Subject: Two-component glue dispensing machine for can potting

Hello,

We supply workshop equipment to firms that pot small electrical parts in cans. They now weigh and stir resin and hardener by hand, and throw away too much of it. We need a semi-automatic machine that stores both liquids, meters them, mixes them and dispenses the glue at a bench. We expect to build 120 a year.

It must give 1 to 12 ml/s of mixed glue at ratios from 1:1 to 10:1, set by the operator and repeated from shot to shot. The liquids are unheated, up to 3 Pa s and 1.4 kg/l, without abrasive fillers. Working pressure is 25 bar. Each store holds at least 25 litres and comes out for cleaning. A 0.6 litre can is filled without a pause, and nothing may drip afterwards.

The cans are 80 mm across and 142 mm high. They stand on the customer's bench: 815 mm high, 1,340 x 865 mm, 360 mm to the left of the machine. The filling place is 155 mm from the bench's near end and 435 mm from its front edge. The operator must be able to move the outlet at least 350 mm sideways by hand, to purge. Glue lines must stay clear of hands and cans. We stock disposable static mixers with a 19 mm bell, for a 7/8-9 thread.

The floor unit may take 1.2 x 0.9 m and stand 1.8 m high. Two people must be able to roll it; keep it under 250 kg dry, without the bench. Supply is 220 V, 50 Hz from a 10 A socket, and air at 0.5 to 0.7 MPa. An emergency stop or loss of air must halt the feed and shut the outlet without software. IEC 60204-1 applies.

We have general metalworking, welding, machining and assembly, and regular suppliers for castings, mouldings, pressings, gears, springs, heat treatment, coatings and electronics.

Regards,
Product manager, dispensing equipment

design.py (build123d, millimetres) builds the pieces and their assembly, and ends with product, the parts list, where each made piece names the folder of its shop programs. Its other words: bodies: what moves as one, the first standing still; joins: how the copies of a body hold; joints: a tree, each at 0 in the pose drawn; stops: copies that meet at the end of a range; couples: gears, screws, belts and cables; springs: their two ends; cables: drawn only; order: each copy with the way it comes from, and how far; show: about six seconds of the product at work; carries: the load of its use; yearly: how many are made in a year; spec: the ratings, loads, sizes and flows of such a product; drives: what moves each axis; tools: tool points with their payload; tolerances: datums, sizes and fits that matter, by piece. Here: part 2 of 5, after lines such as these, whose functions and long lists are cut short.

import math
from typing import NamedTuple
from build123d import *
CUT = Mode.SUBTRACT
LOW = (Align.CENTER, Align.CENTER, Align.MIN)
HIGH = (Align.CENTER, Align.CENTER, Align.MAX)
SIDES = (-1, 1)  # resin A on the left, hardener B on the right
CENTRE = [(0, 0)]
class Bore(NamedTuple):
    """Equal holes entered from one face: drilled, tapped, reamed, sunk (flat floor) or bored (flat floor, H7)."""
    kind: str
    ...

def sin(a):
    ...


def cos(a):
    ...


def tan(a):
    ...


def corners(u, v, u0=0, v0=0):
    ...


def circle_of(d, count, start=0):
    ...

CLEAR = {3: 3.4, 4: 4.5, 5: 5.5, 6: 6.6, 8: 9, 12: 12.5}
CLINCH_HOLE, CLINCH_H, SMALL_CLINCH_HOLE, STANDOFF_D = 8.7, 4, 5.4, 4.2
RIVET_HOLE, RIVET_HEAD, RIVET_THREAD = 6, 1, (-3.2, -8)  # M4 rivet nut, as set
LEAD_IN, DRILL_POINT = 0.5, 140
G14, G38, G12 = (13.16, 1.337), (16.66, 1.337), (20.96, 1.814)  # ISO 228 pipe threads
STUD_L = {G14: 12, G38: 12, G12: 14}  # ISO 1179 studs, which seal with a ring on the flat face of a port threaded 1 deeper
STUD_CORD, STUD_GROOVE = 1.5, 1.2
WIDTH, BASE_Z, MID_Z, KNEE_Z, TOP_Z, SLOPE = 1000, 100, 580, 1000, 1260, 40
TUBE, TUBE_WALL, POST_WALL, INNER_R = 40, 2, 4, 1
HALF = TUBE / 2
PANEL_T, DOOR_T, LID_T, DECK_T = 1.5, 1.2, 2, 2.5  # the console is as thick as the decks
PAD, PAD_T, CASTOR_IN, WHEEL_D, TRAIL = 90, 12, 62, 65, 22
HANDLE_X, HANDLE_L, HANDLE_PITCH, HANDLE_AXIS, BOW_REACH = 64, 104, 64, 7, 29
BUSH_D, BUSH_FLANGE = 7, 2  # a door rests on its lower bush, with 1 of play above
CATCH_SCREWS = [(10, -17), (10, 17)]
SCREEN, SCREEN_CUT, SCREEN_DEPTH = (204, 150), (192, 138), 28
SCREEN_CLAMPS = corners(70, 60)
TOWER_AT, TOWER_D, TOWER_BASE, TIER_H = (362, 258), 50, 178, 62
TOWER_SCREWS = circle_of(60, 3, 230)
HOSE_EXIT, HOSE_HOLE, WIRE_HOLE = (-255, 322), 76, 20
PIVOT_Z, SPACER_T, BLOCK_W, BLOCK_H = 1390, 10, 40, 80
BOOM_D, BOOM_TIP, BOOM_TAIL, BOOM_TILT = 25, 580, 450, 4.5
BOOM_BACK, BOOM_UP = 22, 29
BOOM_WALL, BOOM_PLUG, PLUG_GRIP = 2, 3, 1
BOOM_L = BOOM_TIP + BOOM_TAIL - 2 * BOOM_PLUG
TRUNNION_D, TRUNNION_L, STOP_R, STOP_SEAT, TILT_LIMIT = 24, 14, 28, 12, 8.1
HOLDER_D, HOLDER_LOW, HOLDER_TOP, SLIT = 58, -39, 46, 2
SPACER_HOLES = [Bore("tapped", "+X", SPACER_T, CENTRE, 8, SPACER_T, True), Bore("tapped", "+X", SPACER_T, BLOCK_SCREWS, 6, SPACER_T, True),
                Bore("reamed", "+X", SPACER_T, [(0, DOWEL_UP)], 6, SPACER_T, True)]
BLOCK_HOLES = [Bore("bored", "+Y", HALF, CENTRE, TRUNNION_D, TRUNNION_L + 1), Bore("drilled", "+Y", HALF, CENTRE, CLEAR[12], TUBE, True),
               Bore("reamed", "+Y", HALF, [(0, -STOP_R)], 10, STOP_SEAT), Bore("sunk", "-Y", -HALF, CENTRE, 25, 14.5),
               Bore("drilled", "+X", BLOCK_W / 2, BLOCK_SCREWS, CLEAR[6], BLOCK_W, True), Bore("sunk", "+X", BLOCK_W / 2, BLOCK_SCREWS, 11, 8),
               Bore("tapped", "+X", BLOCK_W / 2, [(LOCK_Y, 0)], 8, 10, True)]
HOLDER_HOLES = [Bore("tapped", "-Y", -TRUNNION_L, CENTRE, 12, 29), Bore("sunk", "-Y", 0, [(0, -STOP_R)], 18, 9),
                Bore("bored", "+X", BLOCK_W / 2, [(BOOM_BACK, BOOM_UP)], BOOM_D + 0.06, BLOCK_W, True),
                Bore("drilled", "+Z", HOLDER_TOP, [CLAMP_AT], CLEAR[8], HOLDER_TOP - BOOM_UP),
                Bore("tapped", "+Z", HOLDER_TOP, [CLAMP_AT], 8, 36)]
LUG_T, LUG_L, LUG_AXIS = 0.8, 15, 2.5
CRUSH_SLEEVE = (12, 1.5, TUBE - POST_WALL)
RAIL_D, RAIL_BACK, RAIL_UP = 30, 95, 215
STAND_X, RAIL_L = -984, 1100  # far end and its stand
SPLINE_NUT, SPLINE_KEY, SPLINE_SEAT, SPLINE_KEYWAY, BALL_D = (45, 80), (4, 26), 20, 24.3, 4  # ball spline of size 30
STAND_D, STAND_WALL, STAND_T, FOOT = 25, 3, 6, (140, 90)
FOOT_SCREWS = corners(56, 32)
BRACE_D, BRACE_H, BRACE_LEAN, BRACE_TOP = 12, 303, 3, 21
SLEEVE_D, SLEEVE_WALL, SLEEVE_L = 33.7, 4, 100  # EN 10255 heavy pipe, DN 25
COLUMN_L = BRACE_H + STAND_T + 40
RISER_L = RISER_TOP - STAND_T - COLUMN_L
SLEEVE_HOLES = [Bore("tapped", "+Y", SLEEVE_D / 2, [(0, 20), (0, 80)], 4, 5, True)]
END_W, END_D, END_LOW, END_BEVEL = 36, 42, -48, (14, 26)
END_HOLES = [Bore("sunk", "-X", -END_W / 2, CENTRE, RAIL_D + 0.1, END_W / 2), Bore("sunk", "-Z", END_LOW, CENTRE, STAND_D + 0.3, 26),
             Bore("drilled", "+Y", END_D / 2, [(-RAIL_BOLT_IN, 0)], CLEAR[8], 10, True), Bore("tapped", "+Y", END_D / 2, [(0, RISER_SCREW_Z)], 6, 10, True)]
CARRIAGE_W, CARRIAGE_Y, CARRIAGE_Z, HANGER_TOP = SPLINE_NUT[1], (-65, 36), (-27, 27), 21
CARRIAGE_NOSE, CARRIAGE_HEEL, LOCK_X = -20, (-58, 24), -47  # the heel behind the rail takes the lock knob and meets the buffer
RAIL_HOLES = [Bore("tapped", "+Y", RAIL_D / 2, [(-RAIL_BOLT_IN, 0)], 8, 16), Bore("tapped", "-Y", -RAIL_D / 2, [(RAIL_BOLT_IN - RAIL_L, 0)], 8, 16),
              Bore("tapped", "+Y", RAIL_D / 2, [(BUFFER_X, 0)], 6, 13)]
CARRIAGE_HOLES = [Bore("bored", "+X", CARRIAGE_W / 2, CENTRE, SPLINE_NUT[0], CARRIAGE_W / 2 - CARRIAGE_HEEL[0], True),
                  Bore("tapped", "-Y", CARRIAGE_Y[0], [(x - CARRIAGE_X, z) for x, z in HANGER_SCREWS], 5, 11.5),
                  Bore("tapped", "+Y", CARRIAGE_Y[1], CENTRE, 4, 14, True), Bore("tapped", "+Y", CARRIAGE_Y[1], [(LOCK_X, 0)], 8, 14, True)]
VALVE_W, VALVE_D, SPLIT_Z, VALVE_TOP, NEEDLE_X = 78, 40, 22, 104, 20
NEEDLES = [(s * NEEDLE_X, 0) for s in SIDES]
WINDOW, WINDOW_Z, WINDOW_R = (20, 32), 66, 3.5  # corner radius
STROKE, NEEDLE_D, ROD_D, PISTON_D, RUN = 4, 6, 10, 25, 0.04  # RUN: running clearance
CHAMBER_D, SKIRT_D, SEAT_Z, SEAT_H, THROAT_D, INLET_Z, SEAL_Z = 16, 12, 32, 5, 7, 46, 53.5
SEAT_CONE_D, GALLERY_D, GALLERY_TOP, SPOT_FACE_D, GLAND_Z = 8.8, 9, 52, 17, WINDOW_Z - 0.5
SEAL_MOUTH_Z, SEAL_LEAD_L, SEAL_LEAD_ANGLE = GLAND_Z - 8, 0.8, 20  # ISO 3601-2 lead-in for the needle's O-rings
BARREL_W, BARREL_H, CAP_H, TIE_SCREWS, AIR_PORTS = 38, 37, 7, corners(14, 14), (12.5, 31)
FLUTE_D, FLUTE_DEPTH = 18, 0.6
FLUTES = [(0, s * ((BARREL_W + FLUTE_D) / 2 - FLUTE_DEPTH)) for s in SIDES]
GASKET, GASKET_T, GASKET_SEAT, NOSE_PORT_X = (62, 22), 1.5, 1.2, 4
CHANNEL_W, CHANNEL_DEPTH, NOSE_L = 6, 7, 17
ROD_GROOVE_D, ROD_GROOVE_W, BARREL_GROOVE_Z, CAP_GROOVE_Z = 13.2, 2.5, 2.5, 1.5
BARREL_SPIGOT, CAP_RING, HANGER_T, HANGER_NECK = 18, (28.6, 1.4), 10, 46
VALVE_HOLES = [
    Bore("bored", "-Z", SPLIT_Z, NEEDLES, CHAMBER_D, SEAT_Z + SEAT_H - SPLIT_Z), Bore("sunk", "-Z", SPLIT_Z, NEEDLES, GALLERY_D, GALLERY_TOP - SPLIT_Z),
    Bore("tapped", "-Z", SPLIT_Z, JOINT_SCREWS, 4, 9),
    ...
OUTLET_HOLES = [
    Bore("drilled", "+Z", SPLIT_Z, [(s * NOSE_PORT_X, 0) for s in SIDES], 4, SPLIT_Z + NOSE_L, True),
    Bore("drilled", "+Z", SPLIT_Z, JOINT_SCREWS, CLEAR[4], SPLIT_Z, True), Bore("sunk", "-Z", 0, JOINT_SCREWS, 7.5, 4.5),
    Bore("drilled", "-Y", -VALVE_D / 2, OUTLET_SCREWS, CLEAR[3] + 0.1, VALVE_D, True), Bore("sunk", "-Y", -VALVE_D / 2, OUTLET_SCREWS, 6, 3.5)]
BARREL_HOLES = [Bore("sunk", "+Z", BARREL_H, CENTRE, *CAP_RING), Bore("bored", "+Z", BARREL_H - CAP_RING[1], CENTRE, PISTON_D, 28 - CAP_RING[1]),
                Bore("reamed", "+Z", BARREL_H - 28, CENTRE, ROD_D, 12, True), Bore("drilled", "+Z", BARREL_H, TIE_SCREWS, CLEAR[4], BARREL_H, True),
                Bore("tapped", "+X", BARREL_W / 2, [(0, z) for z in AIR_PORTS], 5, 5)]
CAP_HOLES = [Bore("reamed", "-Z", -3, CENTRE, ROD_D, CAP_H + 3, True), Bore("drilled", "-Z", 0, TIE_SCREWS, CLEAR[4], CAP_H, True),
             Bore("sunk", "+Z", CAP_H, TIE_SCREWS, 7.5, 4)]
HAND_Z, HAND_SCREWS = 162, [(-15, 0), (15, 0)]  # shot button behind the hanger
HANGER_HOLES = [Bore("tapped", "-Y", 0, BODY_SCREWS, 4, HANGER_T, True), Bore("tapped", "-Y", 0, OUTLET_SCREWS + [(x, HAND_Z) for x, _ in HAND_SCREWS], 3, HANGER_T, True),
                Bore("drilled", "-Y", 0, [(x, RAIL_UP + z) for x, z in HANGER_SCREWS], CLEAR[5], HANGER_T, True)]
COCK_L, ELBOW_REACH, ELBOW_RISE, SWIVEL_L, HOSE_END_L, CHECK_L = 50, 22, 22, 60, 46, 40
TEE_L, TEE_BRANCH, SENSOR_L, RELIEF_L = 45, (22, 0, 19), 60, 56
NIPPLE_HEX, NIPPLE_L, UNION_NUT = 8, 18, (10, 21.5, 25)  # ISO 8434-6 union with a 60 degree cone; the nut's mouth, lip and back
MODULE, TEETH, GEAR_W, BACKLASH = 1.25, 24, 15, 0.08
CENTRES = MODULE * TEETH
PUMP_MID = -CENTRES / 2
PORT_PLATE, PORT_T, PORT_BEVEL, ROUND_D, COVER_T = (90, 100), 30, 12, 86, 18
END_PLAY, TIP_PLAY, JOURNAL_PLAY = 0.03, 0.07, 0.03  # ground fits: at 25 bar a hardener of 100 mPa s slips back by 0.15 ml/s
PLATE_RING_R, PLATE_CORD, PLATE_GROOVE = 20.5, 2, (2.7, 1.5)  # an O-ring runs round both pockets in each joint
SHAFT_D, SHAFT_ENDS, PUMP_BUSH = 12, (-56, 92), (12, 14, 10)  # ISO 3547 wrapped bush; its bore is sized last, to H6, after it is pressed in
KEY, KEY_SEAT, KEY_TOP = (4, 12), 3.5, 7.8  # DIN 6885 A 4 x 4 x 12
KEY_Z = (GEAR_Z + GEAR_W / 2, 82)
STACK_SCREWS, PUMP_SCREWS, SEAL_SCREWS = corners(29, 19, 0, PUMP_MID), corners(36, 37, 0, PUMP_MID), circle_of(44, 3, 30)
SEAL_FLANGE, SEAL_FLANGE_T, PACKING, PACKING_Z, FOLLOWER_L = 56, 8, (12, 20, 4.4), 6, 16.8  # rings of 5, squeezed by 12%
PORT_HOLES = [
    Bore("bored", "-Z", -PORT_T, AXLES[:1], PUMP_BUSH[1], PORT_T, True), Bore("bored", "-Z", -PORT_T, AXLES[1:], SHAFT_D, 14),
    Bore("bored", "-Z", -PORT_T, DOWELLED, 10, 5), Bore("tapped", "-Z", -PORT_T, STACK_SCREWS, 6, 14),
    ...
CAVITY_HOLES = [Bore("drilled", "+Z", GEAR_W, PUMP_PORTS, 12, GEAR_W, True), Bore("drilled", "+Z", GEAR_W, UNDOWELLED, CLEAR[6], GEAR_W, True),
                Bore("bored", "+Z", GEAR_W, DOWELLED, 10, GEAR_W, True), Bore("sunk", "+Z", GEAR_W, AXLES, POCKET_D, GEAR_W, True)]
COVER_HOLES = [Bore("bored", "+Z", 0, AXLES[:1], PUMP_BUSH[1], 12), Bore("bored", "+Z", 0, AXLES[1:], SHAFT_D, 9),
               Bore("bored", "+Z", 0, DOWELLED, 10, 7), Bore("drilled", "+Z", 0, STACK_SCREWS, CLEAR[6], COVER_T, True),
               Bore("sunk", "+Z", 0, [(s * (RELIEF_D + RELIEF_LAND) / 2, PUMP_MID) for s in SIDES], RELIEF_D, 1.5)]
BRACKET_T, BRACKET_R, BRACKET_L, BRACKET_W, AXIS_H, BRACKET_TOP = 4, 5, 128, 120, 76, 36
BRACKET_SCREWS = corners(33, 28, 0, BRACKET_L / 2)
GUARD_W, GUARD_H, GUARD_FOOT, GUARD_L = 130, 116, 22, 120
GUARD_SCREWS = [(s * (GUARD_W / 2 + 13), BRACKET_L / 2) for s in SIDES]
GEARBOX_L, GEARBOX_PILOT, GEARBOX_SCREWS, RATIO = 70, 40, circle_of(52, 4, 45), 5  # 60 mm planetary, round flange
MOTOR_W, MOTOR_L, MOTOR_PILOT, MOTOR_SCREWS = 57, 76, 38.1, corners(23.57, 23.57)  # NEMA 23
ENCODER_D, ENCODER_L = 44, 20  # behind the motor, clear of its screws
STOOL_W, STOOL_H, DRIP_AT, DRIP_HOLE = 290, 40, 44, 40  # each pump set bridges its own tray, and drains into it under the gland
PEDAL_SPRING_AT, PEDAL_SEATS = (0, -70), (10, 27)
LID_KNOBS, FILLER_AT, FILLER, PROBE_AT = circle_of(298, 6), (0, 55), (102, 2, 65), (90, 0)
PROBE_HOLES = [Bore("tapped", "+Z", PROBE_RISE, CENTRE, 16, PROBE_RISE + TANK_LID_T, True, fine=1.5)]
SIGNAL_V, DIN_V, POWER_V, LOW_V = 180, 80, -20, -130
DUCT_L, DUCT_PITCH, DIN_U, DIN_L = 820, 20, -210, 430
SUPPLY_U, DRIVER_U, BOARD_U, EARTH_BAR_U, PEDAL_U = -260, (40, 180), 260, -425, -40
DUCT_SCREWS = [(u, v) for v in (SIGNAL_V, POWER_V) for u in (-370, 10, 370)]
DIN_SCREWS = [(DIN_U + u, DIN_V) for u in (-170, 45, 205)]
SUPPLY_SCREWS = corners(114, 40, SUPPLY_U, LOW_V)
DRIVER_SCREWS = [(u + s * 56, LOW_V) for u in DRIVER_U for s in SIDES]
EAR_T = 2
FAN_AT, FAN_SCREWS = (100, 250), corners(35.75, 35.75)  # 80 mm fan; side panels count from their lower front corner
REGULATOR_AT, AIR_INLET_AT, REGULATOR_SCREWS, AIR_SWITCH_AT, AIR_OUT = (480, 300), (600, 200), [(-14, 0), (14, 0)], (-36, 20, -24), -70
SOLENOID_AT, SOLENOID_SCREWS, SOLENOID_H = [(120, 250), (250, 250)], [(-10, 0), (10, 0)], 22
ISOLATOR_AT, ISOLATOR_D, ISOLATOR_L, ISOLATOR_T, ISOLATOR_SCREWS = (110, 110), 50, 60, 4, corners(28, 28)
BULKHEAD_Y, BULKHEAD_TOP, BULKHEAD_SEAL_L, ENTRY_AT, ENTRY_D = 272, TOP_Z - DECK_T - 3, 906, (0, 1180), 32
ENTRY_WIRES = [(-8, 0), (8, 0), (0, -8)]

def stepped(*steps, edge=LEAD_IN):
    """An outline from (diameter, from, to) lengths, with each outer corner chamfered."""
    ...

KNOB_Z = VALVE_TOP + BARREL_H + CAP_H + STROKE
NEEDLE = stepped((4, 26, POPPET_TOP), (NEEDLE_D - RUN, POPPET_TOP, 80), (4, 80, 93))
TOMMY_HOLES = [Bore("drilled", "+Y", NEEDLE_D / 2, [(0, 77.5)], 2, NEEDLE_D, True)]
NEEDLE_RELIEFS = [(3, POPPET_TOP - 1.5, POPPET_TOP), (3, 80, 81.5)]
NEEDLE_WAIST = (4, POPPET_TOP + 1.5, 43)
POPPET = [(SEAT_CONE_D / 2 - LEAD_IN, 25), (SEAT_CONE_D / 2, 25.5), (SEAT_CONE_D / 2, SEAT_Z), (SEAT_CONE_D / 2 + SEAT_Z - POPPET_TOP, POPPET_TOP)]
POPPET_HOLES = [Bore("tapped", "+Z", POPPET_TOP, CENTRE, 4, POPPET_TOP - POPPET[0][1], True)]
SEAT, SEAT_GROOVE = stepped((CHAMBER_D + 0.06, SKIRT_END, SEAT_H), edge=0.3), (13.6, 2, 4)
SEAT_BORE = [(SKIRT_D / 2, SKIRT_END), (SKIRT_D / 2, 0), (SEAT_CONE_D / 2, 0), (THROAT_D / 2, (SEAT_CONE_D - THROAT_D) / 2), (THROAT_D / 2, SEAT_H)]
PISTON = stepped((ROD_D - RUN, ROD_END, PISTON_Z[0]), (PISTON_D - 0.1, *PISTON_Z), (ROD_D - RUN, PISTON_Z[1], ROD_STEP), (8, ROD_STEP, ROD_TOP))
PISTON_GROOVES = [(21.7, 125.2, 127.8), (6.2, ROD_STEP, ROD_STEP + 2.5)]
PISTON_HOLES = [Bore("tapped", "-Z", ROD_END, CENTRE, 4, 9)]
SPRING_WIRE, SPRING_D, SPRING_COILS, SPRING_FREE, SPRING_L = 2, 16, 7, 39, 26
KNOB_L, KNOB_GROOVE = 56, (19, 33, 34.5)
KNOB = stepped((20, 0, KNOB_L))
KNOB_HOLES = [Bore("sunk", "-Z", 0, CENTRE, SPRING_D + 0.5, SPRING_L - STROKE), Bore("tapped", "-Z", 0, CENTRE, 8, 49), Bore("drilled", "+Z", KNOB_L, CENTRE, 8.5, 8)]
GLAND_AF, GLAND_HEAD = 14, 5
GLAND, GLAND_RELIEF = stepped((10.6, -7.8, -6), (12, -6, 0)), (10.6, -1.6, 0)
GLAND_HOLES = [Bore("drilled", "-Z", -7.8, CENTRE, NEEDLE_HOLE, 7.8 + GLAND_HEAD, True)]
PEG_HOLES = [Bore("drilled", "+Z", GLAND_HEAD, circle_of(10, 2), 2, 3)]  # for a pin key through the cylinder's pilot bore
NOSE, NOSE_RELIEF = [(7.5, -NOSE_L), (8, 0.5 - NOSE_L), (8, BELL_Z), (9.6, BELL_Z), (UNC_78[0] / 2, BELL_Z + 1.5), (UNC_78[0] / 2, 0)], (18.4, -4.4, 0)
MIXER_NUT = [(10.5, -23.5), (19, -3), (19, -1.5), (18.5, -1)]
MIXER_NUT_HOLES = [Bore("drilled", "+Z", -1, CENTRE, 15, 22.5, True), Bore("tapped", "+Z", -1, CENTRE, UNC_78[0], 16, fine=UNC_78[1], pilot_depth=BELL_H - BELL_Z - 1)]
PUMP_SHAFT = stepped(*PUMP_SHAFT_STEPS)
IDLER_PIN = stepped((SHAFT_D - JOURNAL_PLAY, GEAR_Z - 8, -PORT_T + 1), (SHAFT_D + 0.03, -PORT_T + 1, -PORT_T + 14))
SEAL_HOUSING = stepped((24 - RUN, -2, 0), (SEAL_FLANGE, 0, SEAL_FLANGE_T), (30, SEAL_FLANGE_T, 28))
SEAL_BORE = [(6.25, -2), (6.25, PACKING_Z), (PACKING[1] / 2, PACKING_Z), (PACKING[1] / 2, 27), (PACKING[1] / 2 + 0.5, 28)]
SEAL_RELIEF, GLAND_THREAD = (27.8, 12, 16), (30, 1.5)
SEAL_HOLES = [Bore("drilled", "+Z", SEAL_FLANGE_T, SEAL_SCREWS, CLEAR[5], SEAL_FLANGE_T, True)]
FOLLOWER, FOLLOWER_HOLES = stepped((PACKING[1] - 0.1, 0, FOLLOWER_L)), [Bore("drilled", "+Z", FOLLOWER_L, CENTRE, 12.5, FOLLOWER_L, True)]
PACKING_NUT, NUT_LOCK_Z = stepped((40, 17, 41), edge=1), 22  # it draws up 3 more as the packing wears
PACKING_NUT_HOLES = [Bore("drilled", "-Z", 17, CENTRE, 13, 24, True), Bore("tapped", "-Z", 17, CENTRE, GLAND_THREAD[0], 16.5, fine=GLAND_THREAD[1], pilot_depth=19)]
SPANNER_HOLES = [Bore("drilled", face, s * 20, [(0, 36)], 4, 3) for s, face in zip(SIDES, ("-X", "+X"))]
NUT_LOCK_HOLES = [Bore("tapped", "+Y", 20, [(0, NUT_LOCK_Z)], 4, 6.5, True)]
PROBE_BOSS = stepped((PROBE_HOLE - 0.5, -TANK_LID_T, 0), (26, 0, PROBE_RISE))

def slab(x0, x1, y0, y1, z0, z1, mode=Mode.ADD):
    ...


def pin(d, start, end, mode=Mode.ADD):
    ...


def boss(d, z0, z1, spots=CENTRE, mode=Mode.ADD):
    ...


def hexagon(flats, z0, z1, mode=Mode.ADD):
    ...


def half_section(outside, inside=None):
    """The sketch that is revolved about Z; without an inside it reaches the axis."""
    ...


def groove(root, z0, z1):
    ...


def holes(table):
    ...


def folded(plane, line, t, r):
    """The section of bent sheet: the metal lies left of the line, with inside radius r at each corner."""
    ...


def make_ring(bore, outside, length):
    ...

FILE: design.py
def make_probe_boss():
    with BuildPart() as socket:
        revolve(half_section(PROBE_BOSS), Axis.Z)
        holes(PROBE_HOLES)
    return socket.part


def make_filler_neck():
    return make_ring(FILLER[0] - 2 * FILLER[1], FILLER[0], FILLER[2])


# ================================================================ metering pump
def plate_groove():
    with BuildSketch() as track, Locations((0, PUMP_MID)):
        SlotCenterToCenter(CENTRES, 2 * PLATE_RING_R + PLATE_GROOVE[0], rotation=90)
        SlotCenterToCenter(CENTRES, 2 * PLATE_RING_R - PLATE_GROOVE[0], rotation=90, mode=CUT)
    return track.sketch


def make_port_plate():
    with BuildPart() as plate:
        with BuildSketch() as outline:
            with Locations((0, PUMP_MID)):
                Rectangle(*PORT_PLATE)
            chamfer(outline.vertices().group_by(Axis.Y)[-1], PORT_BEVEL)
        extrude(amount=-PORT_T)
        extrude(Pos(0, 0, -PORT_T) * plate_groove(), PLATE_GROOVE[1], mode=CUT)
        holes(PORT_HOLES)
    return plate.part


def make_cavity_plate():
    with BuildPart() as plate:
        boss(ROUND_D, 0, GEAR_W, [(0, PUMP_MID)])
        holes(CAVITY_HOLES)
    return plate.part


def make_pump_cover():
    with BuildPart() as cover:
        boss(ROUND_D, -COVER_T, 0, [(0, PUMP_MID)])
        extrude(plate_groove(), -PLATE_GROOVE[1], mode=CUT)
        holes(COVER_HOLES)
    return cover.part


def pump_gear(keyed):
    pitch_r = CENTRES / 2
    base, root, tip = pitch_r * cos(20), pitch_r - 1.25 * MODULE, pitch_r + MODULE

    def involute(r):
        a = math.acos(min(base / r, 1))
        return math.degrees(math.tan(a) - a)

    def flank(r, middle, side):
        a = middle + side * (90 / TEETH - math.degrees(BACKLASH / 2 / pitch_r) + involute(pitch_r) - involute(r))
        return r * cos(a), r * sin(a)

    radii = [base + (tip - base) * (k / 5) ** 1.5 for k in range(6)]
    with BuildPart() as gear:
        with BuildSketch():
            with BuildLine():
                for middle in range(0, 360, 360 // TEETH):
                    for side in SIDES:
                        Line(flank(root, middle, side), flank(base, middle, side))
                        Spline(*[flank(r, middle, side) for r in radii])
                    RadiusArc(flank(tip, middle, -1), flank(tip, middle, 1), -tip)
                    RadiusArc(flank(root, middle, 1), flank(root, middle + 360 / TEETH, -1), -root)
            make_face()
            Circle((SHAFT_D if keyed else PUMP_BUSH[1]) / 2, mode=CUT)
            if keyed:
                Rectangle(KEY_TOP, KEY[0], align=(Align.MIN, Align.CENTER), mode=CUT)
        width = GEAR_W - END_PLAY
        extrude(amount=width)
        if keyed:  # leads the shaft's seat in
            revolve(half_section([(SHAFT_D / 2, width - LEAD_IN), (SHAFT_D / 2 + LEAD_IN, width)]), Axis.Z, mode=CUT)
    return gear.part


def make_drive_gear():
    return pump_gear(keyed=True)


def make_idler_gear():
    return pump_gear(keyed=False)


def make_pump_shaft():
    with BuildPart() as shaft:
        revolve(half_section(PUMP_SHAFT), Axis.Z)
        with BuildSketch(Plane.YZ.offset(KEY_SEAT)), Locations(*[(0, z) for z in KEY_Z]):
            SlotOverall(KEY[1], KEY[0], rotation=90)
        extrude(amount=KEY[0], mode=CUT)
    return shaft.part


def make_idler_pin():
    with BuildPart() as axle:
        revolve(half_section(IDLER_PIN), Axis.Z)
    return axle.part


def make_seal_housing():
    with BuildPart() as housing:
        revolve(half_section(SEAL_HOUSING, SEAL_BORE), Axis.Z)
        groove(*SEAL_RELIEF)
        holes(SEAL_HOLES)
    return housing.part


def make_packing_follower():
    with BuildPart() as follower:
        revolve(half_section(FOLLOWER), Axis.Z)
        holes(FOLLOWER_HOLES)
    return follower.part


def make_packing_nut():
    with BuildPart() as nut:
        revolve(half_section(PACKING_NUT), Axis.Z)
        holes(PACKING_NUT_HOLES + SPANNER_HOLES + NUT_LOCK_HOLES)
    return nut.part


def make_pump_bracket():
    with BuildPart() as bracket:
        line = [(BRACKET_TOP, BRACKET_L), (-AXIS_H, BRACKET_L), (-AXIS_H, 0), (BRACKET_TOP, 0)]
        extrude(folded(Plane.YZ, line, BRACKET_T, BRACKET_R), BRACKET_W / 2, both=True)
        boss(SEAL_FLANGE + 0.3, 0, BRACKET_T, mode=CUT)
        boss(GEARBOX_PILOT + 0.3, BRACKET_L - BRACKET_T, BRACKET_L, mode=CUT)
        boss(CLEAR[5], BRACKET_L - BRACKET_T, BRACKET_L, GEARBOX_SCREWS, CUT)
        boss(CLINCH_HOLE, 0, BRACKET_T, PUMP_SCREWS, CUT)
        holes([Bore("drilled", "-Y", -AXIS_H, spots, d, BRACKET_T, True) for spots, d in ((BRACKET_SCREWS, 7), ([(0, DRIP_AT)], DRIP_HOLE))])
    return bracket.part


def make_coupling_guard():
    half = GUARD_W / 2
    with BuildPart() as guard:
        line = [(-half - GUARD_FOOT, 0), (-half, 0), (-half, GUARD_H), (half, GUARD_H), (half, 0), (half + GUARD_FOOT, 0)]
        extrude(folded(Plane.XY, line, PANEL_T, PANEL_T), GUARD_L / 2, both=True)
        holes([Bore("drilled", "-Y", 0, [(x, 0) for x, _ in GUARD_SCREWS], 7, PANEL_T, True)])
        with BuildSketch(Plane.XZ.offset(-GUARD_H)), GridLocations(0, 12, 1, 7):
            SlotOverall(70, 5)
        extrude(amount=-PANEL_T, mode=CUT)
    return guard.part


# ================================================================ boom
def make_crush_sleeve():
    d, wall, length = CRUSH_SLEEVE
    return make_ring(d - 2 * wall, d, length)


def make_clamp_spacer():
    with BuildPart() as spacer:
        slab(0, SPACER_T, -HALF, HALF, -BLOCK_H / 2, BLOCK_H / 2)
        holes(SPACER_HOLES)
    return spacer.part


def make_pivot_block():
    with BuildPart() as block:
        Box(BLOCK_W, TUBE, BLOCK_H)
        chamfer(block.edges().filter_by(Axis.Y), 1)
        holes(BLOCK_HOLES)
    return block.part


def make_boom_holder():
    """A split clamp on a trunnion. The M12 pivot screw draws its face against the block: 20 kN hold 110 N m of tilt."""
    with BuildPart() as holder:
        slab(-BLOCK_W / 2, BLOCK_W / 2, 0, HOLDER_D, HOLDER_LOW, HOLDER_TOP)
        chamfer(holder.edges().filter_by(Axis.Y), 4)
        pin(TRUNNION_D - RUN, (0, 0, 0), (0, -TRUNNION_L, 0))
        chamfer(holder.edges().group_by(Axis.Y)[0], LEAD_IN)
        holes(HOLDER_HOLES)
        slab(-BLOCK_W, BLOCK_W, BOOM_BACK, HOLDER_D, BOOM_UP - SLIT / 2, BOOM_UP + SLIT / 2, CUT)
    return holder.part


def make_boom():
    return make_ring(BOOM_D - 2 * BOOM_WALL, BOOM_D, BOOM_L)


# ================================================================ bench rail
def make_stand_foot():
    with BuildPart() as foot:
        with BuildSketch():
            RectangleRounded(*FOOT, 8)
            with Locations(*FOOT_SCREWS, *CENTRE):
                Circle(3, mode=CUT)
        extrude(amount=STAND_T)
    return foot.part


def make_stand_column():
    return make_ring(STAND_D - 2 * STAND_WALL, STAND_D, COLUMN_L)


def make_stand_riser():
    return make_ring(STAND_D - 2 * STAND_WALL, STAND_D, RISER_L)


def make_stand_brace():
    length, cut = BRACE_H / cos(BRACE_LEAN), (0, sin(BRACE_LEAN), cos(BRACE_LEAN))
    with BuildPart() as brace:
        boss(BRACE_D, -BRACE_D, length + BRACE_D)
        split(bisect_by=Plane((0, 0, 0), z_dir=cut), keep=Keep.TOP)
        split(bisect_by=Plane((0, 0, length), z_dir=cut), keep=Keep.BOTTOM)
    return brace.part


def make_brace_collar():
    with BuildPart() as collar:
        with BuildSketch():
            SlotOverall(60, 38)
            Circle(STAND_D / 2 + 0.15, mode=CUT)
        extrude(amount=STAND_T)
    return collar.part


def make_stand_sleeve():
    with BuildPart() as sleeve:
        boss(SLEEVE_D, 0, SLEEVE_L)
        boss(SLEEVE_D - 2 * SLEEVE_WALL, 0, SLEEVE_L, mode=CUT)
        holes(SLEEVE_HOLES)
    return sleeve.part


def make_rail_end():
    x, top = END_W / 2, END_D / 2
    with BuildPart() as end:
        with BuildSketch(Plane.XZ):
            Polygon((-x, END_LOW), (x, END_LOW), (x, top - END_BEVEL[1]), (x - END_BEVEL[0], top), (-x, top), align=None)
        extrude(amount=END_D / 2, both=True)
        holes(END_HOLES)
    return end.part


def ball_tracks(d, start, end, mode):
    for s in SIDES:
        pin(d, (start, 0, s * (RAIL_D + 1) / 2), (end, 0, s * (RAIL_D + 1) / 2), mode)


def make_rail():
    """A ball spline's shaft, along -X from its right end. The balls in its two tracks keep the head upright."""
    with BuildPart() as rail:
        pin(RAIL_D - RUN, (0, 0, 0), (-RAIL_L, 0, 0))
        ball_tracks(BALL_D + RUN, 0, -RAIL_L, CUT)
        holes(RAIL_HOLES)
    return rail.part


def make_spline_nut():
    d, half = SPLINE_NUT[0], SPLINE_NUT[1] / 2
    with BuildPart() as nut:
        pin(d, (-half, 0, 0), (half, 0, 0))
        chamfer(nut.edges().filter_by(GeomType.CIRCLE), LEAD_IN)
        pin(RAIL_D, (-half, 0, 0), (half, 0, 0), CUT)
        ball_tracks(BALL_D, -half, half, Mode.ADD)
        with BuildSketch(Plane.XZ.offset(-SPLINE_SEAT)):
            SlotOverall(SPLINE_KEY[1], SPLINE_KEY[0])
        extrude(amount=-SPLINE_KEY[0], mode=CUT)
    return nut.part


def make_carriage():
    front, back = CARRIAGE_Y
    with BuildPart() as carriage:
        with BuildSketch(Plane.XY.offset(CARRIAGE_Z[0])) as outline:
            Polygon((CARRIAGE_W / 2, front), (CARRIAGE_W / 2, back), (CARRIAGE_HEEL[0], back), CARRIAGE_HEEL, (CARRIAGE_NOSE, front), align=None)
            chamfer(outline.vertices().group_by(Axis.X)[-1], 2)
        extrude(amount=CARRIAGE_Z[1] - CARRIAGE_Z[0])
        holes(CARRIAGE_HOLES)
        slab(CARRIAGE_HEEL[0], CARRIAGE_W / 2, 0, SPLINE_KEYWAY, -SPLINE_KEY[0] / 2, SPLINE_KEY[0] / 2, CUT)
    return carriage.part


def make_hanger():
    wide, neck, shoulder, top = VALVE_W / 2, HANGER_NECK / 2, KNOB_Z - 4, RAIL_UP + HANGER_TOP
    side = [(wide, 0), (wide, shoulder), (neck, shoulder + wide - neck), (neck, top)]
    with BuildPart() as hanger:
        with BuildSketch(Plane.XZ) as outline:
            Polygon(*side, *[(-x, z) for x, z in side[::-1]], align=None)
            fillet(outline.vertices().group_by(Axis.Y)[2], 12)
        extrude(amount=-HANGER_T)
        holes(HANGER_HOLES)
    return hanger.part


# ================================================================ twin valve
def make_valve_body():
    with BuildPart() as body:
        slab(-VALVE_W / 2, VALVE_W / 2, -VALVE_D / 2, VALVE_D / 2, SPLIT_Z, VALVE_TOP)
        with BuildSketch(Plane.XZ), Locations(*[(x, WINDOW_Z + WINDOW[1] / 2) for x, _ in NEEDLES]):
            RectangleRounded(*WINDOW, WINDOW_R)
        extrude(amount=VALVE_D, both=True, mode=CUT)
        holes(VALVE_HOLES)
        with Locations(*[(x, y, SEAL_MOUTH_Z) for x, y in NEEDLES]):
            Cone(GALLERY_D / 2, GALLERY_D / 2 + SEAL_LEAD_L * tan(SEAL_LEAD_ANGLE), SEAL_LEAD_L, align=HIGH, mode=CUT)
    return body.part


def outlet_channels(well=SKIRT_D):
    """Each stream runs from under its poppet to its own hole in the nose."""
    inner = NOSE_PORT_X + 0.8
    with BuildSketch() as channels:
        with Locations(*NEEDLES):
            Circle(well / 2)
        with GridLocations(NEEDLE_X + inner, 0, 2, 1):
            SlotCenterToCenter(NEEDLE_X - inner, CHANNEL_W)
    return channels.sketch


def make_outlet_block():
    with BuildPart() as block:
        Box(VALVE_W, VALVE_D, SPLIT_Z, align=LOW)
        revolve(half_section(NOSE), Axis.Z)
        groove(*NOSE_RELIEF)
        with BuildSketch(Plane.XY.offset(SPLIT_Z)):
            SlotOverall(*GASKET)
        extrude(amount=-GASKET_SEAT, mode=CUT)
        extrude(Pos(0, 0, SPLIT_Z) * outlet_channels(), -CHANNEL_DEPTH, mode=CUT)
        holes(OUTLET_HOLES)
    return block.part


def make_valve_gasket():
    with BuildPart() as gasket:
        with BuildSketch():
            SlotOverall(GASKET[0] - 0.6, GASKET[1] - 0.6)
        extrude(amount=GASKET_T)
        extrude(outlet_channels(CHAMBER_D + 0.6), GASKET_T, mode=CUT)
    return gasket.part


def make_air_cylinder():
    with BuildPart() as barrel:
        Box(BARREL_W, BARREL_W, BARREL_H, align=LOW)
        chamfer(barrel.edges().filter_by(Axis.Z), 1)
        boss(FLUTE_D, 0, BARREL_H, FLUTES, CUT)
        revolve(half_section(stepped((BARREL_SPIGOT - RUN, -3, 1))), Axis.Z)
        holes(BARREL_HOLES)
        boss(ROD_GROOVE_D, BARREL_GROOVE_Z, BARREL_GROOVE_Z + ROD_GROOVE_W, mode=CUT)
    return barrel.part


def make_cylinder_cap():
    r = (PISTON_D - RUN) / 2
    with BuildPart() as cap:
        Box(BARREL_W, BARREL_W, CAP_H, align=LOW)
        chamfer(cap.edges().filter_by(Axis.Z), 1)
        boss(FLUTE_D, 0, CAP_H, FLUTES, CUT)
        revolve(half_section([(r - LEAD_IN, -3), (r, LEAD_IN - 3), (r, 0)]), Axis.Z)
        holes(CAP_HOLES)
        boss(ROD_GROOVE_D, CAP_GROOVE_Z, CAP_GROOVE_Z + ROD_GROOVE_W, mode=CUT)
    return cap.part


def make_piston():
    with BuildPart() as piston:
        revolve(half_section(PISTON), Axis.Z)
        for cut in PISTON_GROOVES:
            groove(*cut)
        holes(PISTON_HOLES)
    return piston.part


def make_needle():
    with BuildPart() as needle:
        revolve(half_section(NEEDLE), Axis.Z)
        for cut in (*NEEDLE_RELIEFS, NEEDLE_WAIST):
            groove(*cut)
        holes(TOMMY_HOLES)
    return needle.part


def make_poppet():
    """It shuts upward, and so draws the last drop back into the mixer."""
    with BuildPart() as poppet:
        revolve(half_section(POPPET), Axis.Z)
        holes(POPPET_HOLES)
    return poppet.part


def make_valve_seat():
    """Its skirt passes through the gasket and stands on the outlet block, so that the resin can't drive it out."""
    with BuildPart() as seat:
        revolve(half_section(SEAT, SEAT_BORE), Axis.Z)
        groove(*SEAT_GROOVE)
    return seat.part


def make_needle_gland():
    with BuildPart() as gland:
        revolve(half_section(GLAND), Axis.Z)
        groove(*GLAND_RELIEF)
        hexagon(GLAND_AF, 0, GLAND_HEAD)
        holes(GLAND_HOLES + PEG_HOLES)
    return gland.part


def make_stroke_knob():
    with BuildPart() as knob:
        revolve(half_section(KNOB), Axis.Z)
        groove(*KNOB_GROOVE)
        holes(KNOB_HOLES)
    return knob.part


def make_valve_spring():
    return make_ring(SPRING_D - 2 * SPRING_WIRE, SPRING_D, SPRING_L)


def make_mixer_nut():
    with BuildPart() as nut:
        revolve(half_section(MIXER_NUT), Axis.Z)
        holes(MIXER_NUT_HOLES)
    return nut.part


# ================================================================ standard parts
def make_cap_screw(d, length):
    head, key = {3: (5.5, 2.5), 4: (7, 3), 5: (8.5, 4), 6: (10, 5), 8: (13, 6), 12: (18, 10)}[d]
    with BuildPart() as screw:
        revolve(half_section(stepped((d, -length, 0), (head, 0, d), edge=min(d / 10, 0.6))), Axis.Z)
        hexagon(key, 0.45 * d, d, CUT)
    return screw.part

def make_button_screw(d, length):
    head, high, key = {3: (5.7, 1.65, 2), 4: (7.6, 2.2, 2.5), 5: (9.5, 2.75, 3), 6: (10.5, 3.3, 4)}[d]
    with BuildPart() as screw:
        with BuildSketch(Plane.XZ):
            with BuildLine():
                Polyline((0.4 * d, high), (0, high), (0, -length), (0.4 * d, -length), (d / 2, d / 10 - length), (d / 2, 0), (head / 2, 0), (head / 2, 0.15 * high))
                RadiusArc((0.4 * d, high), (head / 2, 0.15 * high), 0.6 * head)
            make_face()
        revolve(axis=Axis.Z)
        hexagon(key, 0.4 * high, high, CUT)
    return screw.part


def make_tapping_screw():
    with BuildPart() as screw:
        revolve(half_section([(0.5, -38), (2.4, -34), (2.4, 0), (4.55, 0), (4.55, 2.3), (3, 4)]), Axis.Z)
        with Locations((0, 0, 4)), PolarLocations(0, 2, angular_range=180):
            Box(5, 1, 4, mode=CUT)
    return screw.part


def make_set_screw(d, length):
    with BuildPart() as screw:
        revolve(half_section(stepped((d, -length, 0))), Axis.Z)
        hexagon(d / 2, -0.4 * length, 0, CUT)
    return screw.part


def make_nut(d, flats, height):
    with BuildPart() as nut:
        hexagon(flats, 0, height)
        boss(d, 0, height, mode=CUT)
    return nut.part


def make_clinch_nut(d):
    body, height, shank = {4: (7.9, 2, SMALL_CLINCH_HOLE), 6: (11, CLINCH_H, CLINCH_HOLE)}[d]
    with BuildPart() as nut:
        boss(body, 0, height)
        boss(shank, -0.9, 0)
        boss(d, -0.9, height, mode=CUT)
    return nut.part


def make_rivet_nut():
    bulge, end = RIVET_THREAD
    with BuildPart() as nut:
        boss(9, 0, RIVET_HEAD)
        boss(RIVET_HOLE, end, 0)
        boss(7.6, bulge, -TUBE_WALL)
        boss(4, end, bulge, mode=CUT)
        boss(4.8, bulge, RIVET_HEAD, mode=CUT)
    return nut.part


def make_dowel(d, length):
    with BuildPart() as dowel:
        revolve(half_section(stepped((d, 0, length), edge=d / 10)), Axis.Z)
    return dowel.part


def make_o_ring(bore, cord):
    with BuildPart() as ring:
        Torus((bore + cord) / 2, cord / 2)
    return ring.part


def make_plate_seal():
    """A round O-ring as it lies in its oval groove."""
    with BuildPart() as ring:
        with BuildSketch(mode=Mode.PRIVATE) as oval:
            SlotCenterToCenter(CENTRES, 2 * PLATE_RING_R, rotation=90)
        track = oval.sketch.wire()
        with BuildSketch(Plane(track @ 0, z_dir=track % 0)):
            Circle(PLATE_CORD / 2)
        sweep(path=track)
    return ring.part


def make_key(width, length):
    with BuildPart() as key:
        with BuildSketch(Plane.YZ):
            SlotOverall(length, width, rotation=90)
        extrude(amount=width)
    return key.part


def make_star_knob(length):
    with BuildPart() as knob:
        boss(32, 10, 21)
        boss(10, 10, 21, circle_of(36, 6), CUT)
        boss(15, 0, 10)
        boss(8, -length, 0)
    return knob.part


def make_grommet(hole, sheet):
    with BuildPart() as grommet:
        revolve(half_section(stepped((hole + 3, -2, 0), (hole, 0, sheet), (hole + 6, sheet, sheet + 2))), Axis.Z)
        boss(hole - 6, -2, sheet + 2, mode=CUT)
    return grommet.part


def make_cable_entry():
    with BuildPart() as entry:
        revolve(half_section(stepped((ENTRY_D + 3, -2, 0), (ENTRY_D, 0, DOOR_T), (ENTRY_D + 6, DOOR_T, DOOR_T + 3))), Axis.Z)
        boss(4, -2, DOOR_T + 3, ENTRY_WIRES, CUT)
    return entry.part


def make_bulkhead_seal():
    with BuildPart() as seal:
        slab(-BULKHEAD_SEAL_L / 2, BULKHEAD_SEAL_L / 2, -9, 4.2, -2.5, DOOR_T + 2.5)
        slab(-BULKHEAD_SEAL_L, BULKHEAD_SEAL_L, -9, 0, 0, DOOR_T, CUT)
    return seal.part


def make_cable_gland():
    with BuildPart() as gland:
        revolve(half_section([(8, -8), (8, 0), (7.6, 0), (7.6, 5.5), (10.6, 5.5), (10.6, 19), (7.6, 25)]), Axis.Z)
        hexagon(19, 0, 3.5)
        boss(9, -8, 25, mode=CUT)
    return gland.part


# ================================================================ cabinet hardware
AXLE_Z = WHEEL_D / 2 - (BASE_Z - PAD_T)


def make_castor_stem():
    with BuildPart() as stem:
        revolve(half_section(stepped((10, -19, -10), (48, -10, -6), (12, -6, 15))), Axis.Z)
        hexagon(19, -6, 0)
    return stem.part


def make_castor_fork():
    with BuildPart() as fork:
        with BuildSketch(Plane.YZ):
            Polygon((-22, -16), (TRAIL - 9, AXLE_Z - 9), (TRAIL + 9, AXLE_Z - 9), (TRAIL + 9, -16), align=None)
        extrude(amount=17, both=True)
        slab(-14, 14, -40, 60, -90, -19, CUT)
        slab(-11, 11, TRAIL, TRAIL + 42, -21, -17)  # brake pedal
        boss(48, -16, -10)
        boss(10.1, -19, -10, mode=CUT)
        pin(8, (-19, TRAIL, AXLE_Z), (19, TRAIL, AXLE_Z))
    return fork.part


def make_castor_wheel():
    with BuildPart() as wheel:
        pin(WHEEL_D, (-13.8, 0, 0), (13.8, 0, 0))
        fillet(wheel.edges().filter_by(GeomType.CIRCLE), 4)
        pin(8.1, (-14, 0, 0), (14, 0, 0), CUT)
    return wheel.part


def make_hinge_bush():
    r, barb = BUSH_D / 2 - 0.05, -TUBE_WALL - 0.3
    with BuildPart() as bush:
        revolve(half_section([(r - 0.3, -5), (r + 0.4, barb), (r, barb), (r, 0)]), Axis.Z)
        slab(-0.6, 0.6, -BUSH_D, BUSH_D, -5, 0, CUT)
        boss(11, 0, BUSH_FLANGE)
        boss(5, -5, BUSH_FLANGE, mode=CUT)
    return bush.part


def make_clinch_stud():
    with BuildPart() as stud:
        boss(4, 0, 10)
        chamfer(stud.edges().group_by(Axis.Z)[-1], 0.45)
    return stud.part


def make_earth_lug():
    with BuildPart() as lug:
        boss(8, 0, LUG_T)
        slab(0, LUG_L, -1.5, 1.5, 0, LUG_T)
        pin(4.4, (7, 0, LUG_AXIS), (LUG_L, 0, LUG_AXIS))
        boss(4.3, 0, LUG_T, mode=CUT)
    return lug.part


def make_door_catch():
    """On the mullion's side at x = 0; its magnet reaches round the door's flange."""
    with BuildPart() as catch:
        slab(0, EAR_T, 3, 17, -23, 23)
        slab(0, 18, 3, 17, -11, 11)
        slab(7, 18, DOOR_T - HALF, 3, -11, 11)
        holes([Bore("drilled", "+X", EAR_T, CATCH_SCREWS, CLEAR[4], EAR_T, True)])
    return catch.part


def make_handle_base():
    half = HANDLE_L / 2 - 8.2
    with BuildPart() as base:
        slab(-11, 11, -half, half, 0, 12)
        fillet(base.edges().filter_by(Axis.Y).group_by(Axis.Z)[-1], 6)
        for s in SIDES:
            pin(5.1, (0, s * half, HANDLE_AXIS), (0, s * (half - 7), HANDLE_AXIS), CUT)
        boss(4, 0, 9, [(0, s * HANDLE_PITCH / 2) for s in SIDES], CUT)
    return base.part


def make_handle_bow():
    half = HANDLE_L / 2
    with BuildPart() as bow:
        with BuildSketch(Plane.XZ.offset(half - 8), Plane.XZ.offset(-half)), Locations((-BOW_REACH / 2, 0)):
            SlotCenterToCenter(BOW_REACH, 11)
        extrude(amount=8)
        pin(9, (-BOW_REACH, 4 - half, 0), (-BOW_REACH, half - 4, 0))
        for s in SIDES:
            pin(5, (0, s * (half - 4), 0), (0, s * (half - 14), 0))
    return bow.part


def make_touchscreen():
    with BuildPart() as screen:
        with BuildSketch():
            RectangleRounded(*SCREEN, 4)
        extrude(amount=6)
        chamfer(screen.edges().group_by(Axis.Z)[-1], 1.5)
        slab(-95, 95, -68, 68, 5, 6, CUT)
        slab(-95.7, 95.7, -68.7, 68.7, -SCREEN_DEPTH, 0)
        slab(-56, -24, -36, -22, -SCREEN_DEPTH - 8, -SCREEN_DEPTH)  # D-sub 9 and supply plug
        boss(4, -SCREEN_DEPTH, 9 - SCREEN_DEPTH, SCREEN_CLAMPS, CUT)
    return screen.part


def make_touch_glass():
    with BuildPart() as glass:
        slab(-95, 95, -68, 68, 5, 6)
        slab(-77, 77, -43, 47, 5.5, 6, CUT)
    return glass.part


def make_screen_clamp():
    with BuildPart() as clamp:
        slab(-8, 8, -6, 16, -EAR_T, 0)
        slab(-8, 8, 11, 16, 0, SCREEN_DEPTH - DECK_T)
        boss(CLEAR[4], -EAR_T, 0, mode=CUT)
    return clamp.part


def make_switch_body():
    with BuildPart() as body:
        revolve(half_section([(11, -22), (11, 0), (14.5, 0), (14.5, 8), (13, 11)]), Axis.Z)
        slab(-8, 8, -7, 7, -44, -22)
        boss(22.2, 2, 11, mode=CUT)
        boss(10.1, -18, 2, mode=CUT)
    return body.part


def make_start_cap():
    with BuildPart() as cap:
        revolve(half_section(stepped((10, -15, 5), (22, 5, 13))), Axis.Z)
    return cap.part


def make_selector_knob():
    with BuildPart() as knob:
        revolve(half_section(stepped((10, -17.9, 2.1), (22, 2.1, 12))), Axis.Z)
        with BuildSketch(Plane.XY.offset(12)):
            SlotOverall(21, 7, rotation=90)
        extrude(amount=12)
    return knob.part


def make_stop_mushroom():
    with BuildPart() as cap:
        boss(38, 20, 31)
        fillet(cap.edges().group_by(Axis.Z)[-1], 7)
        boss(24, 30.2, 31, mode=CUT)
        boss(22, 5, 20)
        boss(10, -15, 5)
    return cap.part


def make_tower_base():
    """Foot, folding knuckle and buzzer housing."""
    r = TOWER_D / 2
    with BuildPart() as base:
        revolve(half_section([(36, 0), (36, 6), (22, 6), (18, 14), (10, 16), (10, 73), (r, 73), (r, TOWER_BASE), (r - 3, TOWER_BASE), (r - 3, TOWER_BASE + 4)]), Axis.Z)
        pin(40, (0, -13, 53), (0, 13, 53))
        pin(14, (0, -17, 53), (0, 17, 53))
        with Locations(*[(0, 0, z) for z in (150, 157, 164, 171)]), PolarLocations(r, 6):
            Box(8, 19, 3, mode=CUT)
        boss(CLEAR[4], 0, 6, TOWER_SCREWS, CUT)
        boss(WIRE_HOLE + 8, 0, 3, mode=CUT)
        boss(10, 0, 20, mode=CUT)
    return base.part


def make_tower_tier():
    with BuildPart() as tier:
        revolve(half_section(stepped((TOWER_D, 0, TIER_H), (TOWER_D - 6, TIER_H, TIER_H + 4))), Axis.Z)
        boss(TOWER_D - 6, 0, TIER_H - 2, mode=CUT)
        boss(14, 20, TIER_H - 2)  # LED lamp
    return tier.part


def make_tower_cap():
    with BuildPart() as cap:
        boss(TOWER_D, 0, 9)
        fillet(cap.edges().group_by(Axis.Z)[-1], 3)
        boss(TOWER_D - 6, 0, 4, mode=CUT)
    return cap.part


def make_pedal_base():
    with BuildPart() as base:
        slab(-30, 30, -100, 0, 0, 10)
        slab(-30, 30, -22, 0, 10, 24)
        pin(5, (-33, -12, 17), (33, -12, 17))
        boss(9, PEDAL_SEATS[0], PEDAL_SEATS[0] + 3, [PEDAL_SPRING_AT])
    return base.part


def make_pedal_treadle():
    with BuildPart() as treadle:
        slab(-33, 33, -104, -3, 12, 30)
        fillet(treadle.edges().group_by(Axis.Z)[-1], 2)
        slab(-30.2, 30.2, -102, 0, 12, 27, CUT)
        pin(5.1, (-33, -12, 17), (33, -12, 17), CUT)
        boss(9, PEDAL_SEATS[1] - 3, PEDAL_SEATS[1], [PEDAL_SPRING_AT])
    return treadle.part


def make_pedal_spring():
    """Wire of 1 mm in five turns, 25 long when free."""
    rise = PEDAL_SEATS[1] - PEDAL_SEATS[0] - 1
    with BuildPart() as spring:
        with BuildLine():
            coil = Helix(rise / 5, rise, 5.5, (0, 0, 0.5))
        with BuildSketch(Plane(coil @ 0, z_dir=coil % 0)):
            Circle(0.5)
        sweep(path=coil, is_frenet=True)
    return spring.part


def make_hand_switch():
    with BuildPart() as switch:
        slab(-19, 19, -6, 6, 0, EAR_T)
        slab(-11, 11, -11, 11, 0, 18)
        boss(12.1, 8, 18, mode=CUT)
        boss(CLEAR[3], 0, EAR_T, HAND_SCREWS, CUT)
    return switch.part


def make_mains_plug():
    with BuildPart() as plug:
        slab(-30, 0, -18, 18, 0, 32)
        fillet(plug.edges().filter_by(Axis.X), 8)
        pin(14, (0, 0, 16), (20, 0, 16))
        for y, z in ((-7, 11), (7, 11), (0, 24)):
            slab(-48, -30, y - 0.75, y + 0.75, z - 3, z + 3)
    return plug.part


# ================================================================ switchgear and air parts
def make_din_rail():
    """EN 60715 top hat, 35 x 7.5."""
    with BuildPart() as rail:
        extrude(folded(Plane.YZ, [(-17.5, 6.5), (-13.5, 6.5), (-13.5, 0), (13.5, 0), (13.5, 6.5), (17.5, 6.5)], 1, 0.5), DIN_L / 2, both=True)
        boss(CLEAR[4], 0, 1, [(u - DIN_U, 0) for u, _ in DIN_SCREWS], CUT)
    return rail.part


def make_din_unit(width, height, depth, poles, toggle=False):
    """A housing that clips on the rail, with a row of screw terminals above and below."""
    x, y, shoulder = width / 2, height / 2, min(depth - 6, 52)
    with BuildPart() as unit:
        slab(-x, x, -y, y, 4.5, shoulder)
        slab(-x, x, 16 - y, y - 16, shoulder, depth)
        slab(-x, x, -17.55, 17.55, 6.45, 7.5, CUT)
        slab(-x, x, -17, 17, 4.5, 7, CUT)
        boss(5, shoulder - 4, shoulder, [(width * (k + 0.5) / poles - x, s * (y - 8)) for k in range(poles) for s in SIDES], CUT)
        if toggle:
            slab(4 - x, x - 4, 0, 8, depth, depth + 10)
    return unit.part


def make_isolator():
    with BuildPart() as switch:
        with BuildSketch():
            RectangleRounded(72, 72, 5)
        extrude(amount=ISOLATOR_T)
        boss(ISOLATOR_D, -ISOLATOR_L, 0)
        boss(10.1, -20, ISOLATOR_T, mode=CUT)
        boss(CLEAR[4], 0, ISOLATOR_T, ISOLATOR_SCREWS, CUT)
    return switch.part


def make_isolator_knob():
    with BuildPart() as knob:
        revolve(half_section(stepped((10, -19.9, ISOLATOR_T + 0.1), (48, ISOLATOR_T + 0.1, 10))), Axis.Z)
        with BuildSketch(Plane.XY.offset(10)):
            SlotOverall(46, 10, rotation=90)
        extrude(amount=16)
    return knob.part


def make_motor_supply():
    with BuildPart() as supply:
        slab(-120, 120, -57, 57, 0, EAR_T)
        slab(-107, 107, -57, 43, EAR_T, 40)
        slab(-95, 95, 43, 57, EAR_T, 30)  # covered terminal strip
        with Locations((0, -7, 40)), GridLocations(12, 0, 14, 1):
            Box(4, 70, 3, mode=CUT)
        boss(CLEAR[4], 0, EAR_T, [(u - SUPPLY_U, v - LOW_V) for u, v in SUPPLY_SCREWS], CUT)
    return supply.part


def make_stepper_driver():
    with BuildPart() as driver:
        slab(-61, 61, -30, 30, 0, EAR_T)
        slab(-50, 50, -30, 30, EAR_T, 34)
        for u, v in ((-37, 34), (37, 34), (0, -34)):  # keyed plugs: supply, signals, motor
            slab(u - 12, u + 12, v - 4, v + 4, 8, 32)
        with Locations((0, 0, 34)), GridLocations(10, 0, 9, 1):
            Box(4, 46, 6, mode=CUT)
        boss(CLEAR[4], 0, EAR_T, [(u - DRIVER_U[0], 0) for u, _ in DRIVER_SCREWS[:2]], CUT)
    return driver.part


def make_wire_duct():
    with BuildPart() as duct:
        slab(-DUCT_L / 2, DUCT_L / 2, -20, 20, 0, 46)
        slab(-DUCT_L / 2, DUCT_L / 2, -18.5, 18.5, EAR_T, 44, CUT)
        with Locations((0, 0, 24)), GridLocations(DUCT_PITCH, 0, DUCT_L // DUCT_PITCH, 1):
            Box(11, 40, 36, mode=CUT)
        spots = [(u, 0) for u, _ in DUCT_SCREWS[:3]]
        boss(CLEAR[4], 0, EAR_T, spots, CUT)
        boss(12, 44, 46, spots, CUT)
    return duct.part


def make_earth_bar():
    with BuildPart() as bar:
        slab(-5, 5, -42, 42, 0, EAR_T)
        slab(-5, 5, -29, 29, EAR_T, 12)
        boss(CLEAR[4], 0, EAR_T, [(0, -36), (0, 36)], CUT)
    return bar.part


def make_fan():
    with BuildPart() as fan:
        with BuildSketch():
            RectangleRounded(80, 80, 4)
            Circle(38, mode=CUT)
            Circle(16)
        extrude(amount=25)
        with Locations((0, 0, 12)), PolarLocations(25, 7):
            Box(22, 1.2, 18, rotation=(40, 0, 0))
        with Locations((0, 0, 24)), GridLocations(0, 8, 1, 9):
            Box(78, 2, 2)  # finger guard
        boss(4, 0, 10, FAN_SCREWS, CUT)
    return fan.part


def make_solenoid_valve():
    """Ports A and B toward +Y, P and the two silencers toward -Y, the coil toward -X."""
    with BuildPart() as valve:
        slab(-32, 32, -17, 17, 0, SOLENOID_H)
        slab(-78, -32, -14, 14, 0, SOLENOID_H)
        slab(-76, -52, -42, -14, 1, 21)  # coil plug
        for x in (-9, 9):
            pin(13, (x, 17, 11), (x, 35, 11))
        pin(15, (0, -17, 11), (0, -37, 11))
        for x in (-18, 18):
            pin(11, (x, -17, 11), (x, -29, 11))
        boss(CLEAR[3], 0, SOLENOID_H, SOLENOID_SCREWS, CUT)
    return valve.part


def make_air_regulator():
    """Filter bowl below, knob above, gauge in front, inlet toward +X and, toward -X, a branch block for the air switch and a twin outlet."""
    with BuildPart() as unit:
        slab(AIR_OUT + 20, 22, -20, 20, -46, 0)
        pin(36, (0, -20, -24), (0, -95, -24))
        pin(10, (0, -95, -24), (0, -110, -24))
        pin(30, (0, 20, -24), (0, 65, -24))
        boss(40, -64, -46)
        pin(15, (22, 0, -24), (42, 0, -24))
        for y in (-9, 9):
            pin(15, (AIR_OUT + 20, y, -24), (AIR_OUT, y, -24))
        pin(G14[0], AIR_SWITCH_AT, Vector(AIR_SWITCH_AT) - (0, STUD_L[G14] + 1, 0), CUT)
        boss(4, -9, 0, REGULATOR_SCREWS, CUT)
    return unit.part


def make_air_inlet():
    with BuildPart() as inlet:
        revolve(half_section(stepped((16, -22, 0), (11, 0, 26))), Axis.Z)
        hexagon(19, 0, 6)
        boss(6, -22, 26, mode=CUT)
    return inlet.part


def make_air_elbow():
    with BuildPart() as elbow:
        boss(5, -4, 0)
        boss(9, 0, 11)
        pin(9.6, (0, 0, 6.5), (17, 0, 6.5))
        boss(2.5, -4, 7, mode=CUT)
        pin(4, (-1, 0, 6.5), (17, 0, 6.5), CUT)
    return elbow.part


# ================================================================ pump drive
def make_motor():
    with BuildPart() as motor:
        with BuildSketch():
            RectangleRounded(MOTOR_W, MOTOR_W, 4)
        extrude(amount=MOTOR_L)
        with Locations(*[(x, y, 5) for x, y in corners(25, 25)]):
            Box(12, 12, MOTOR_L, align=LOW, mode=CUT)
        boss(MOTOR_PILOT, -1.6, 0)
        slab(-8, 8, MOTOR_W / 2, MOTOR_W / 2 + 8, MOTOR_L - 16, MOTOR_L - 4)  # keyed socket for motor and encoder
        boss(ENCODER_D, MOTOR_L, MOTOR_L + ENCODER_L)
        boss(5, 0, 5, MOTOR_SCREWS, CUT)
        boss(8.06, -1.6, MOTOR_L + ENCODER_L / 2 + 1, mode=CUT)
        boss(35, 10, MOTOR_L - 10, mode=CUT)
    return motor.part


def make_motor_rotor():
    with BuildPart() as rotor:
        revolve(half_section(stepped((8, -21, 10.1), (34.4, 10.1, MOTOR_L - 10.1), (8, MOTOR_L - 10.1, MOTOR_L + ENCODER_L / 2))), Axis.Z)
        slab(3.5, 5, -4, 4, -21, -5, CUT)
    return rotor.part


def make_gearbox():
    with BuildPart() as case:
        boss(GEARBOX_PILOT, -3, 0)
        boss(60, 0, 45)
        with BuildSketch(Plane.XY.offset(45)):
            RectangleRounded(60, 60, 4)
        extrude(amount=GEARBOX_L - 45)
        for d, z0, z1 in ((17.06, -3, 20), (48, 20, 42), (20.06, 42, GEARBOX_L), (MOTOR_PILOT + 0.05, GEARBOX_L - 2, GEARBOX_L)):
            boss(d, z0, z1, mode=CUT)
        boss(5, 0, 10, GEARBOX_SCREWS, CUT)
        boss(4, GEARBOX_L - 10, GEARBOX_L, MOTOR_SCREWS, CUT)
    return case.part


def make_gearbox_output():
    with BuildPart() as carrier:
        revolve(half_section(stepped((14, -31, -4), (17, -4, 20.1), (46, 20.1, 36))), Axis.Z)
        slab(4, 9, -2.5, 2.5, -29, -11)  # key
    return carrier.part


def make_gearbox_input():
    with BuildPart() as sun:
        revolve(half_section(stepped((26, 36.1, 41.9), (20, 41.9, GEARBOX_L - 6))), Axis.Z)
        boss(8, GEARBOX_L - 22, GEARBOX_L, mode=CUT)
        slab(3.5, 5, -4, 4, GEARBOX_L - 22, GEARBOX_L - 6)
    return sun.part


def make_coupling():
    """Two keyed clamp hubs whose crossed tongues slide in a disc. It takes 2.5 of offset and 3 degrees; the bent bracket leaves 1.7 and 1 at worst."""
    with BuildPart() as coupling:
        revolve(half_section(stepped((40, -25, -6), (37, -6, 6), (40, 6, 25))), Axis.Z)
        for s in SIDES:
            with Locations((0, 0, 4 * s)):
                Box(38.5, 10, 6, rotation=(0, 0, 45 + 45 * s))
            pin(8, (-13, 6, s * 17), (-13, 20, s * 17), CUT)  # clamp screw's socket
        boss(SHAFT_D, -25, -2, mode=CUT)
        slab(0, KEY_TOP, -2, 2, -25, -2, CUT)
        boss(14, 1, 25, mode=CUT)
        slab(0, 9.3, -2.5, 2.5, 1, 25, CUT)
    return coupling.part


# ================================================================ fluid fittings: the male thread points to -Z from z = 0
def flats_of(thread):
    return round(thread[0]) + 6


def stud(male):
    """The thread, and the groove for its ring in the shoulder."""
    boss(flats_of(male) - 2, 0, STUD_GROOVE, mode=CUT)
    boss(male[0], -STUD_L[male], STUD_GROOVE)


def fitting_ends(thread, length, bore):
    stud(thread)
    boss(thread[0], length - STUD_L[thread] - 1, length, mode=CUT)
    boss(bore, -STUD_L[thread], length, mode=CUT)


def make_cock_body(thread, length, bore):
    flats = flats_of(thread) + 2
    with BuildPart() as body:
        hexagon(flats - 2, 0, length)
        slab(-flats / 2 - 1.5, flats / 2 + 1.5, -flats / 2, flats / 2, 12, length - 12)
        pin(bore + 10, (0, 0, length / 2), (22, 0, length / 2))
        pin(bore + 5.1, (-bore / 2 - 3, 0, length / 2), (bore / 2 + 3, 0, length / 2), CUT)
        pin(7.1, (0, 0, length / 2), (22, 0, length / 2), CUT)
        fitting_ends(thread, length, bore)
    return body.part


def make_cock_handle(bore):
    with BuildPart() as handle:
        with BuildSketch(Plane.YZ.offset(25)):
            SlotOverall(40, 7, rotation=90)
            Circle(7)
        extrude(amount=12)
        pin(7, (0, 0, 0), (25, 0, 0))
        pin(bore + 5, (-bore / 2 - 2.9, 0, 0), (bore / 2 + 2.9, 0, 0))
        boss(bore, -bore, bore, mode=CUT)
    return handle.part


def make_inline_fitting(length, flats=19):
    with BuildPart() as fitting:
        boss(flats - 2, 0, length)
        hexagon(flats, 0, 12)
        hexagon(flats, length - 15, length)
        fitting_ends(G14, length, 7)
    return fitting.part


def make_relief_valve():
    with BuildPart() as valve:
        add(make_inline_fitting(RELIEF_L, 22))
        boss(8, 4, 10)
    return valve.part


def make_tee(thread, flats, bore):
    reach, _, z = TEE_BRANCH
    with BuildPart() as tee:
        hexagon(flats, 0, TEE_L)
        pin(flats_of(G14), (0, 0, z), TEE_BRANCH)
        pin(8, (0, 0, z), TEE_BRANCH, CUT)
        pin(G14[0], (reach - STUD_L[G14] - 1, 0, z), TEE_BRANCH, CUT)
        fitting_ends(thread, TEE_L, bore)
    return tee.part


def make_pressure_switch():
    with BuildPart() as switch:
        revolve(half_section(stepped((24, 10, 48), (12, 48, SENSOR_L))), Axis.Z)
        hexagon(22, 0, 10)
        stud(G14)
    return switch.part


def make_elbow(male, female, bore):
    half = flats_of(max(male, female)) / 2 + 1
    with BuildPart() as elbow:
        slab(-half, ELBOW_RISE, -half, half, ELBOW_REACH - half, ELBOW_REACH + half)
        chamfer(elbow.edges().filter_by(Axis.X), 2.5)
        boss(flats_of(male), 0, ELBOW_REACH - half + 3)
        stud(male)
        boss(bore, -STUD_L[male], ELBOW_REACH, mode=CUT)
        pin(bore + 1, (-bore / 2 - 0.5, 0, ELBOW_REACH), (ELBOW_RISE, 0, ELBOW_REACH), CUT)
        pin(female[0], (ELBOW_RISE - STUD_L[female] - 1, 0, ELBOW_REACH), (ELBOW_RISE, 0, ELBOW_REACH), CUT)
    return elbow.part


def union_cone(bore, out):
    """The point of the sealing cone that lies so far outside the bore."""
    return bore / 2 + out, NIPPLE_L + (out - 1.5) / tan(30)
